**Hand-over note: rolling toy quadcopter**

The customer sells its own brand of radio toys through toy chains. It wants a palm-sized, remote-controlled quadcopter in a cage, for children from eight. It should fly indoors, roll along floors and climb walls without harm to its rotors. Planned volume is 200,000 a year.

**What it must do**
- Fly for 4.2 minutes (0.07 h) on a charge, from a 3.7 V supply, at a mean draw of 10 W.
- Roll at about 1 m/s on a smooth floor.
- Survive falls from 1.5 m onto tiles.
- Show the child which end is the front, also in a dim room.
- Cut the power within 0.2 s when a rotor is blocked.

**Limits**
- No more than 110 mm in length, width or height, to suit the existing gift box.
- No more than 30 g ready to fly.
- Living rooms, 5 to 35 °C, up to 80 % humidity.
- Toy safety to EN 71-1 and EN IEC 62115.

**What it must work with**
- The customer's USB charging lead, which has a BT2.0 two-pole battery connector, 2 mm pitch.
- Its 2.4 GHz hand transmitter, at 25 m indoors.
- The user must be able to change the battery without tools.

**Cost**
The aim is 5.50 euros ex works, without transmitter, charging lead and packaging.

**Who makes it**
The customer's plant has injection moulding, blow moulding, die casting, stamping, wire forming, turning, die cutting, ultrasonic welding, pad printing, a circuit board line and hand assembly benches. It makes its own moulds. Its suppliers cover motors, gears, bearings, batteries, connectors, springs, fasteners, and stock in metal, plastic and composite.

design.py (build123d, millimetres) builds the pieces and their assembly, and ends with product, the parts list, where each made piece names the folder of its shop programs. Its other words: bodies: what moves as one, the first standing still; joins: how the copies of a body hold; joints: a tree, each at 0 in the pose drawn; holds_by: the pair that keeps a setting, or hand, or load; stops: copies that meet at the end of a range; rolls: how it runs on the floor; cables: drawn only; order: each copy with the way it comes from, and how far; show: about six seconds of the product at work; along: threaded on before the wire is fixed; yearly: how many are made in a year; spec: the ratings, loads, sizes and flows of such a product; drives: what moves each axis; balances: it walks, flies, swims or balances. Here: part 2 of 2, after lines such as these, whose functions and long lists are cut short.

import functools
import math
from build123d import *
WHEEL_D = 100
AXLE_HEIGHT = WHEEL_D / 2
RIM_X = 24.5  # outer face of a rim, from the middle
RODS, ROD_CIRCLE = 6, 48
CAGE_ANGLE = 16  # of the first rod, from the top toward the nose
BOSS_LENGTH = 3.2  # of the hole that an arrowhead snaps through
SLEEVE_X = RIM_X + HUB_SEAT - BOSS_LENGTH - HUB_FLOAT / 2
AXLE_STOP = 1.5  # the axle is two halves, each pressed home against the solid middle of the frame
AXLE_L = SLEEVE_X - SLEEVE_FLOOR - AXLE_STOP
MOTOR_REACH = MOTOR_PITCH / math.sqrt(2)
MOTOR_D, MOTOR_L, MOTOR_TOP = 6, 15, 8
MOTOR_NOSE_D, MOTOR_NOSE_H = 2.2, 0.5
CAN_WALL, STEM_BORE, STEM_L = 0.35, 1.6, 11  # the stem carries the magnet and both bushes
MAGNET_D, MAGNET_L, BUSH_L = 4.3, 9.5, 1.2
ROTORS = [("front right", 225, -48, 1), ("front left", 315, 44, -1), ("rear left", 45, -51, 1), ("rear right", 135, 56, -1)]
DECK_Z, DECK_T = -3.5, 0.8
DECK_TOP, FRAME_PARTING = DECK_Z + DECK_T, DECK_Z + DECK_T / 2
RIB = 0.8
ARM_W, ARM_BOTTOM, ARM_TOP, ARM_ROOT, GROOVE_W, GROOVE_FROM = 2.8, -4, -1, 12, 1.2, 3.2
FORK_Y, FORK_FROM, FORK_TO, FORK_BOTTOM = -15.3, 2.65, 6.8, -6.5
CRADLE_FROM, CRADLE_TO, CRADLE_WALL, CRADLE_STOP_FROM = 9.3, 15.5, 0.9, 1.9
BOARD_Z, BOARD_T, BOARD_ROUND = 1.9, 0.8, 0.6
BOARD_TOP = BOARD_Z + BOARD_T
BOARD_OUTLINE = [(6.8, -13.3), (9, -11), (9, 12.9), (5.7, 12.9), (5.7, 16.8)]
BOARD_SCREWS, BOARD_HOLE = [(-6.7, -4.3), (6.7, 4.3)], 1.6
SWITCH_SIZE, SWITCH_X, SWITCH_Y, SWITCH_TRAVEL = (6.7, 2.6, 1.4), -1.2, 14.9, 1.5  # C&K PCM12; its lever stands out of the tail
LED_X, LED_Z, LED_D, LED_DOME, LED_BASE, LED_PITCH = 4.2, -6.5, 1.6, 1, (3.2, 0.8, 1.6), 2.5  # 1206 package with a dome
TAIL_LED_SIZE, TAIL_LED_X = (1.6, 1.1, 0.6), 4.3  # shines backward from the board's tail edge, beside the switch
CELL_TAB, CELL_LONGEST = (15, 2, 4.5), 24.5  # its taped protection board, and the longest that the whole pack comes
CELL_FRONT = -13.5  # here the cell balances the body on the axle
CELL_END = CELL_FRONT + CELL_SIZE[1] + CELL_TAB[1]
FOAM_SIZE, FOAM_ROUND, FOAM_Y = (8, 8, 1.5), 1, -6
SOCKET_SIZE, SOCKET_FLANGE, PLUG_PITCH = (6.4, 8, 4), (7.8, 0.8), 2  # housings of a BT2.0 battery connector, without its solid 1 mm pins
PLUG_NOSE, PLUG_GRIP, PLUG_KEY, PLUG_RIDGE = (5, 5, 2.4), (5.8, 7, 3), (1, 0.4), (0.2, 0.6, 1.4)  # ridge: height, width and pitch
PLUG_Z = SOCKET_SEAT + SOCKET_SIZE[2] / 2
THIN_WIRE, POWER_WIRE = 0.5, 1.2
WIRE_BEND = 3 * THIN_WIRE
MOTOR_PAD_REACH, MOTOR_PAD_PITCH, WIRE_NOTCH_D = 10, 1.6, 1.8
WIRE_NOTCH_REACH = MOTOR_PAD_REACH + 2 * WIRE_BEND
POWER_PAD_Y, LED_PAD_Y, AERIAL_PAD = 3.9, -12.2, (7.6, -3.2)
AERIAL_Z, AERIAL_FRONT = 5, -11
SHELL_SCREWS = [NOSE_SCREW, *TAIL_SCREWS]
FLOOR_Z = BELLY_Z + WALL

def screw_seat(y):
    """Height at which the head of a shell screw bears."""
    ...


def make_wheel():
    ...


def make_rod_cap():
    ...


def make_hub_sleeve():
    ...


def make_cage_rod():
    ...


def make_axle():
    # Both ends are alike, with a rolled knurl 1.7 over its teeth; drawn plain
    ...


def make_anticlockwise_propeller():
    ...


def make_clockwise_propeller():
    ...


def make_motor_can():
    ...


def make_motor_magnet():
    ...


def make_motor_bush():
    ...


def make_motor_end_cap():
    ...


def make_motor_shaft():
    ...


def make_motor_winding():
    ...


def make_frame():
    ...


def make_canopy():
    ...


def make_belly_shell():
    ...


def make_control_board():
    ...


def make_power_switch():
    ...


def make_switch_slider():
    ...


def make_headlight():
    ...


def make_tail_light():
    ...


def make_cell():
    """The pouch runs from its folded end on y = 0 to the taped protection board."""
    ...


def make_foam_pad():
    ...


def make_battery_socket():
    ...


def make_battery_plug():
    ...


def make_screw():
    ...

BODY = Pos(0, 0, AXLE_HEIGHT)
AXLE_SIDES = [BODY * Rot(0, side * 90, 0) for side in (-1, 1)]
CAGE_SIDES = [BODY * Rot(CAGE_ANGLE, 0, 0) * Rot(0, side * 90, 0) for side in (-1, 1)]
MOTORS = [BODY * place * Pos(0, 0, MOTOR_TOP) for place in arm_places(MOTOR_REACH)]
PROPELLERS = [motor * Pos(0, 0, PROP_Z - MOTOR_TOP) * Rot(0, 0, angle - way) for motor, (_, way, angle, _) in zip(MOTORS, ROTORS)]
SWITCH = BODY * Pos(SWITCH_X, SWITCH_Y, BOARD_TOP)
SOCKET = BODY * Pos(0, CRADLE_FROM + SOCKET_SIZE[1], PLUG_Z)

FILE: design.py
if __name__ == "__main__":
    wheel, axle, rod, cap, sleeve, screw, headlight = make_wheel(), make_axle(), make_cage_rod(), make_rod_cap(), make_hub_sleeve(), make_screw(), make_headlight()
    can, magnet, bush, end_cap, shaft, winding = make_motor_can(), make_motor_magnet(), make_motor_bush(), make_motor_end_cap(), make_motor_shaft(), make_motor_winding()
    rod_places = [BODY * Rot(CAGE_ANGLE + 360 / RODS * k, 0, 0) * Pos(0, 0, ROD_CIRCLE) for k in range(RODS)]
    assembly = Compound(children=[
        BODY * make_frame(),  # Frame-1
        BODY * make_canopy(),  # Canopy-1
        BODY * make_belly_shell(),  # Belly shell-1
        *[side * Pos(0, 0, AXLE_STOP + AXLE_L / 2) * axle for side in AXLE_SIDES],  # Axle
        *[motor * can for motor in MOTORS],  # Motor can
        *[motor * magnet for motor in MOTORS],  # Motor magnet
        *[motor * Pos(0, 0, z) * bush for motor in MOTORS for z in (MOTOR_NOSE_H, BUSH_L - STEM_L)],  # Motor bush
        *[motor * end_cap for motor in MOTORS],  # Motor end cap
        *[motor * shaft for motor in MOTORS],  # Motor shaft
        *[motor * winding for motor in MOTORS],  # Motor winding
        PROPELLERS[0] * make_anticlockwise_propeller(),  # Front right propeller-1
        PROPELLERS[1] * make_clockwise_propeller(),  # Front left propeller-1
        PROPELLERS[2] * make_anticlockwise_propeller(),  # Rear left propeller-1
        PROPELLERS[3] * make_clockwise_propeller(),  # Rear right propeller-1
        BODY * Pos(0, 0, BOARD_Z) * make_control_board(),  # Control board-1
        SWITCH * make_power_switch(),  # Power switch-1
        SWITCH * Pos(-SWITCH_TRAVEL / 2, 0, SWITCH_SIZE[2] / 2) * make_switch_slider(),  # Switch slider-1
        *[BODY * Pos(side * LED_X, FORK_Y + RIB, LED_Z) * headlight for side in (-1, 1)],  # Headlight
        BODY * Pos(TAIL_LED_X, BOARD_OUTLINE[-1][1], BOARD_TOP) * make_tail_light(),  # Tail light-1
        SOCKET * make_battery_socket(),  # Battery socket-1
        SOCKET * make_battery_plug(),  # Battery plug-1
        BODY * Pos(0, CELL_FRONT, FLOOR_Z) * make_cell(),  # Cell-1
        BODY * Pos(0, FOAM_Y, DECK_Z - FOAM_SIZE[2]) * make_foam_pad(),  # Foam pad-1
        *[BODY * Pos(x, y, BOARD_TOP) * screw for x, y in BOARD_SCREWS],  # Screw
        *[BODY * Pos(x, y, screw_seat(y)) * Rot(180, 0, 0) * screw for x, y in SHELL_SCREWS],  # Screw
        *[side * Pos(0, 0, RIM_X) * wheel for side in CAGE_SIDES],  # Wheel
        *[side * Pos(0, 0, SLEEVE_X) * sleeve for side in AXLE_SIDES],  # Hub sleeve
        *[place * Rot(0, 90, 0) * rod for place in rod_places],  # Cage rod
        *[place * Rot(0, side * 90, 0) * Pos(0, 0, RIM_X - BOSS_LENGTH) * cap for side in (-1, 1) for place in rod_places],  # Rod cap
    ])


def copies(piece, count):
    return [f"{piece}-{k + 1}" for k in range(count)]


def waypoint(place, point, way):
    """A point of a cable's way, given in the coordinates of place."""
    origin = place.position
    return ["body", list((place * Pos(*point)).position), list((place * Pos(*way)).position - origin)]


def motor_lead(motor, side, colour):
    """Out of the end cap, up the duct, along the arm's groove, up through the board's notch, and in a loop down into its hole."""
    y, duct, groove, bend = side * 0.3, -3.9, ARM_TOP - 0.8 - MOTOR_TOP, WIRE_BEND + 0.1
    notch, top, hole_y = WIRE_NOTCH_REACH - MOTOR_REACH, BOARD_TOP - MOTOR_TOP, side * MOTOR_PAD_PITCH / 2
    route = [((duct + 2 * bend, y, -MOTOR_L), (0, 0, -1)), ((duct + bend, y, -MOTOR_L - bend), (-1, 0, 0)), ((duct, y, -MOTOR_L), (0, 0, 1)), ((duct, y, groove - bend), (0, 0, 1)),
             ((duct - bend, y, groove), (-1, 0, 0)), ((notch + bend, y, groove), (-1, 0, 0)), ((notch, y, groove + bend), (0, 0, 1)), ((notch, y, top), (0, 0, 1)),
             ((notch - WIRE_BEND, (y + hole_y) / 2, top + WIRE_BEND), (-1, 0, 0)), ((MOTOR_PAD_REACH - MOTOR_REACH, hole_y, top), (0, 0, -1))]
    return {"d": THIN_WIRE, "finish": f"{colour} plastic", "through": [waypoint(motor, *step) for step in route]}


def lead(d, colour, *route):
    return {"d": d, "finish": f"{colour} plastic", "through": [waypoint(BODY, *step) for step in route]}


def light_lead(x, colour):
    """Up from the headlight, in front of the board, and in a loop down into its hole."""
    y = FORK_Y + RIB + LED_BASE[1] / 2
    return lead(THIN_WIRE, colour, ((x, y, LED_Z + LED_BASE[2] / 2), (0, 0, 1)), ((x, y, DECK_TOP), (0, 0, 1)), ((x, LED_PAD_Y - 2 * WIRE_BEND, BOARD_TOP), (0, 0, 1)),
                ((x, LED_PAD_Y - WIRE_BEND, BOARD_TOP + WIRE_BEND), (0, 1, 0)), ((x, LED_PAD_Y, BOARD_TOP), (0, 0, -1)))


POLES = [(-1, "red"), (1, "black")]
PLUG_END = CRADLE_FROM + SOCKET_SIZE[1] + PLUG_GRIP[1]
CELL_LEAD_Z = FLOOR_Z + CELL_TAB[2] / 2
PROPELLER_NAMES = [f"{name.capitalize()} propeller" for name, *_ in ROTORS]
MOTOR = "coreless motor 6 x 15, shaft 0.8, 3.7 V, 50000 rpm unloaded, 3 A stalled"
SLIDE_SWITCH = "slide switch SPDT PCM12, surface mount, side lever 1.5, 6 V 0.3 A"
BLACK, SHELL_ORANGE, BLADE_ORANGE = "black plastic", "#ff7814 plastic", "#ffa01e plastic"

product = {
    "name": "Caged rolling mini quadcopter",
    "yearly": 200000,
    "balances": True,
    "pieces": {
        "Frame": {"folder": "frame", "material": "PA6", "finish": BLACK},
        "Canopy": {"folder": "canopy", "material": "ABS", "finish": SHELL_ORANGE},
        "Belly shell": {"folder": "belly_shell", "material": "ABS", "finish": SHELL_ORANGE},
        "Axle": {"folder": "axle", "material": "stainless steel 304", "finish": "stainless steel"},
        "Wheel": {"folder": "wheel", "material": "PA6", "finish": "#ff961e plastic"},
        "Hub sleeve": {"folder": "hub_sleeve", "material": "acetal (POM)", "finish": BLACK},
        "Rod cap": {"folder": "rod_cap", "material": "PA6", "finish": BLACK},
        "Front right propeller": {"folder": "anticlockwise_propeller", "material": "PA6", "finish": BLADE_ORANGE},
        "Front left propeller": {"folder": "clockwise_propeller", "material": "PA6", "finish": BLADE_ORANGE},
        "Rear left propeller": {"folder": "anticlockwise_propeller", "material": "PA6", "finish": BLACK},
        "Rear right propeller": {"folder": "clockwise_propeller", "material": "PA6", "finish": BLACK},
        "Control board": {"folder": "control_board", "material": "FR4", "finish": "green plastic"},
        "Foam pad": {"folder": "foam_pad", "material": "foam", "finish": "black foam"},
        "Cage rod": {"bought": "pultruded carbon fibre rod 1 mm, cut to length", "material": "carbon fibre", "finish": BLACK, "grams": 0.05},
        "Motor can": {"bought": MOTOR, "material": "steel, nickel plated", "finish": "nickel", "grams": 0.7},
        "Motor magnet": {"bought": MOTOR, "material": "neodymium magnet", "finish": "nickel", "grams": 0.7},
        "Motor bush": {"bought": MOTOR, "material": "sintered bronze", "finish": "bronze", "grams": 0.012},
        "Motor end cap": {"bought": MOTOR, "material": "nylon", "finish": "white plastic", "grams": 0.05},
        "Motor shaft": {"bought": MOTOR, "material": "stainless steel", "finish": "steel", "grams": 0.07},
        "Motor winding": {"bought": MOTOR, "material": "copper", "finish": "copper", "grams": 0.22},
        "Power switch": {"bought": SLIDE_SWITCH, "material": "steel", "finish": "nickel", "grams": 0.06},
        "Switch slider": {"bought": SLIDE_SWITCH, "material": "nylon", "finish": BLACK, "grams": 0.01},
        "Headlight": {"bought": "LED 1206 with dome lens, white, 3 V 20 mA, wired", "material": "epoxy", "finish": "clear", "grams": 0.02},
        "Tail light": {"bought": "LED 0603 side view, red, 2 V 20 mA, surface mount", "material": "epoxy", "finish": "red plastic", "grams": 0.002},
        "Battery socket": {"bought": "battery socket BT2.0, 2 solid pins, 9 A steady, 15 A peak, wired", "material": "nylon", "finish": "white plastic", "grams": 0.25},
        "Battery plug": {"bought": "battery plug BT2.0, 2 poles, 9 A steady, 15 A peak", "material": "nylon", "finish": "white plastic", "grams": 0.2},
        "Cell": {"bought": "lithium polymer pouch cell 701822, 3.7 V, 200 mAh, 25 C, with protection board 6 A, 7 x 18 x 24 overall, 24.5 long at most", "material": "foil pouch, lithium polymer", "finish": "silver foil", "grams": 5.8},
        "Screw": {"bought": "TAPPING 1.4x5"},
    },
    "bodies": {
        "body": ["Frame-1"],
        "cage": copies("Wheel", 2) + copies("Cage rod", RODS) + copies("Rod cap", 2 * RODS),
        **{f"{name} rotor": [f"Motor shaft-{k + 1}", f"Motor winding-{k + 1}", f"{PROPELLER_NAMES[k]}-1"] for k, (name, *_) in enumerate(ROTORS)},
        "slider": ["Switch slider-1"],
    },
    "joins": [
        *[[f"Axle-{k}", seat, "press"] for k in (1, 2) for seat in ("Frame-1", f"Hub sleeve-{k}")],
        *[[can, "Frame-1", "snap"] for can in copies("Motor can", 4)],
        *[[f"{name}-1", shaft, "press"] for name, shaft in zip(PROPELLER_NAMES, copies("Motor shaft", 4))],
        *[[light, "Frame-1", "glue"] for light in copies("Headlight", 2)],
        ["Power switch-1", "Control board-1", "solder"],
        ["Tail light-1", "Control board-1", "solder"],
        ["Battery plug-1", "Battery socket-1", "press"],  # its sprung contacts hold it, and it is pulled for charging
        ["Foam pad-1", "Frame-1", "glue"],  # self-adhesive; drawn at its free thickness, though the cell squeezes it by a third
        ["Cell-1", "Belly shell-1", "snap"],
        *[[f"Hub sleeve-{k}", f"Wheel-{k}", "snap"] for k in (1, 2)],  # the barbs keep the wheel on its pin, and leave it free to turn
        *[[cap, f"Cage rod-{k % RODS + 1}", "glue"] for k, cap in enumerate(copies("Rod cap", 2 * RODS))],
        *[[cap, f"Wheel-{k // RODS + 1}", "snap"] for k, cap in enumerate(copies("Rod cap", 2 * RODS))],
    ],
    "joints": [
        {"name": "cage", "type": "hinge", "on": "body", "moves": "cage", "at": [0, 0, AXLE_HEIGHT], "axis": [1, 0, 0]},
        *[{"name": f"{name} rotor", "type": "hinge", "on": "body", "moves": f"{name} rotor", "at": list(motor.position), "axis": [0, 0, 1]} for (name, *_), motor in zip(ROTORS, MOTORS)],
        {"name": "switch", "type": "slide", "on": "body", "moves": "slider", "at": list(SWITCH.position), "axis": [1, 0, 0], "range": [0, SWITCH_TRAVEL],
         "holds_by": ["Switch slider-1", "Power switch-1"]},
    ],
    "stops": [{"joint": "switch", "at": end, "between": ["Switch slider-1", "Power switch-1"]} for end in (0, SWITCH_TRAVEL)],
    # At full throttle the propeller loads its motor to 35000 rpm, 0.5 mN m and 0.85 A, and lifts about 10 g; it hovers at 28000 rpm
    "drives": [{"joint": f"{name} rotor", "by": [f"Motor can-{k + 1}", f"Motor shaft-{k + 1}"], "rated": 0.0005, "peak": 0.002, "speed": 35000 * 6} for k, (name, *_) in enumerate(ROTORS)],
    "rolls": {"along": [0, -1, 0], "wheels": [["cage", "Wheel-1"], ["cage", "Wheel-2"]]},  # the cage has no drive: the body pitches and its thrust pulls the cage along
    # Rails: VBAT, 3.7 V from the cell (5 A steady, cut off at 6 A and when empty) through plug, socket, J1 and 24 AWG leads; 2.7 A on average, 3.4 A at full throttle.
    #        Plug and socket bear 9 A steady, which is above the cut-off, and 15 A at peak, which is above the 12 A of four stalled motors.
    #        VSW, VBAT behind the power switch SW1, 45 mA, for the regulator, the lights and the cell divider. No motor current passes the switch.
    #        +3V0, 3.0 V from the regulator U4, 25 mA, for processor U1, inertial sensor U2 and radio U3.
    # Motors: 0.85 A each, 3 A stalled, from VBAT through their own leads at M1 to M4 to the 5.7 A MOSFETs Q1 to Q4, with a freewheel diode each.
    #        The plus lead is white on the anticlockwise motors and red on the clockwise ones.
    # Blocked rotor: the cell's return passes the 10 milliohm shunt R13, which U1 reads at 9 mV an ampere. A stalled motor takes 3.5 times its share;
    #        U1 then shuts all four gates within 0.1 s, in which the winding warms by 13 K, until the throttle is closed. It also ramps the motors at the start.
    # Headlights: 6 mA each from VSW through their leads at D5 and D6, switched by Q5. The tail light on the board takes 5 mA from VSW and is switched with them. Aerial: a quarter-wave wire at TP3.
    # Stop: the power switch takes the supply off the processor, and resistors then hold all four gates low. There are no brakes or encoders.
    "cables": [
        *[motor_lead(motor, side, colour) for motor, (*_, hand) in zip(MOTORS, ROTORS) for side, colour in zip((-1, 1), ("white", "black") if hand > 0 else ("blue", "red"))],
        *[lead(POWER_WIRE, colour, ((side * PLUG_PITCH / 2, CELL_END, CELL_LEAD_Z), (0, 1, 0)), ((side * PLUG_PITCH / 2, PLUG_END + 0.5, CELL_LEAD_Z), (0, 1, 0)),
               ((side * PLUG_PITCH / 2, PLUG_END + 0.5 + (PLUG_Z - CELL_LEAD_Z) / 2, (PLUG_Z + CELL_LEAD_Z) / 2), (0, 0, 1)), ((side * PLUG_PITCH / 2, PLUG_END, PLUG_Z), (0, -1, 0)))
          for side, colour in POLES],
        *[lead(POWER_WIRE, colour, ((side * PLUG_PITCH / 2, CRADLE_FROM - SOCKET_FLANGE[1], PLUG_Z), (0, -1, 0)), ((side * PLUG_PITCH / 2, POWER_PAD_Y, BOARD_TOP), (0, 0, 1)))
          for side, colour in POLES],
        *[light_lead(flank * (LED_X - side * LED_PITCH / 2), colour) for flank in (-1, 1) for side, colour in POLES],
        lead(THIN_WIRE, "grey", ((*AERIAL_PAD, BOARD_TOP), (0, 0, 1)), ((AERIAL_PAD[0], AERIAL_PAD[1] - 2, AERIAL_Z), (0, -1, 0)), ((3, AERIAL_FRONT, AERIAL_Z), (-1, 0, 0)),
             ((-3, AERIAL_FRONT, AERIAL_Z), (-1, 0, 0)), ((-AERIAL_PAD[0], AERIAL_PAD[1] - 2, AERIAL_Z), (0, 1, 0)), ((-AERIAL_PAD[0], 0, AERIAL_Z), (0, 1, 0))),
    ],
    "order": [
        {"put": ["Frame-1"]},
        *[{"put": [f"{piece}-{k}"], "from": [way, 0, 0], "travel": 15} for piece in ("Axle", "Hub sleeve") for k, way in ((1, -1), (2, 1))],
        *[{"put": [f"Motor {part}-{k}" for part in ("can", "magnet", "end cap", "shaft", "winding")] + [f"Motor bush-{2 * k - 1}", f"Motor bush-{2 * k}"], "from": [0, 0, 1], "travel": 22}
          for k in range(1, 5)],
        {"put": copies("Headlight", 2), "from": [0, 0, -1], "travel": 10},
        {"group": "board", "steps": [{"put": ["Control board-1"]}, {"put": ["Power switch-1", "Switch slider-1"], "from": [0, 0, 1], "travel": 10},
                                     {"put": ["Tail light-1"], "from": [0, 0, 1], "travel": 10},
                                     {"put": ["Battery socket-1"], "from": [0, 0, -1], "travel": 10}]},  # soldered on by its leads and tested, on the bench
        {"put": ["@board"], "from": [0, 0, 1], "travel": 20},  # the leads of motors and lights stand up outside its outline
        {"put": ["Screw-1", "Screw-2"], "from": [0, 0, 1], "travel": 20},  # then each lead is looped over the board's edge and soldered from above
        {"put": ["Foam pad-1"], "from": [0, 0, -1], "travel": 15},
        {"put": ["Canopy-1"], "from": [0, 0, 1], "travel": 25},
        {"put": ["Belly shell-1"], "from": [0, 0, -1], "travel": 20},
        {"put": ["Screw-3", "Screw-4", "Screw-5"], "from": [0, 0, -1], "travel": 20},
        {"put": ["Cell-1"], "from": [0, 1, 0], "travel": 40},
        {"put": ["Battery plug-1"], "from": [0, 1, 0], "travel": 15},
        {"put": [f"{name}-1" for name in PROPELLER_NAMES], "from": [0, 0, 1], "travel": 10},  # each is pressed home with its motor's end cap backed through the open cup
        *[{"group": f"rod {k}", "steps": [{"put": [f"Cage rod-{k}"]}, {"put": [f"Rod cap-{k}"], "from": [-1, 0, 0], "travel": 8}, {"put": [f"Rod cap-{k + RODS}"], "from": [1, 0, 0], "travel": 8}]}
          for k in range(1, RODS + 1)],
        {"group": "basket", "steps": [{"put": ["Wheel-1"]}, *[{"put": [f"@rod {k}"], "from": [1, 0, 0], "travel": 15} for k in range(1, RODS + 1)]]},
        {"put": ["@basket"], "from": [-1, 0, 0], "travel": 75},
        {"put": ["Wheel-2"], "from": [1, 0, 0], "travel": 30},
    ],
    "show": [
        {"move": {"switch": SWITCH_TRAVEL}, "seconds": 0.3},
        {"light": True, "seconds": 0.3},
        {"move": {f"{name} rotor": 1080 * hand for name, _, _, hand in ROTORS}, "seconds": 1},
        {"move": {"roll": 160, **{f"{name} rotor": 4320 * hand for name, _, _, hand in ROTORS}}, "seconds": 2.3, "steady": True},
        {"move": {"roll": 0, **{f"{name} rotor": 7560 * hand for name, _, _, hand in ROTORS}}, "seconds": 2.3, "steady": True},
    ],
    "spec": {"size": [90, WHEEL_D, WHEEL_D], "grams": 27, "volts": 3.7, "watts": 10, "run_hours": 0.07},
}
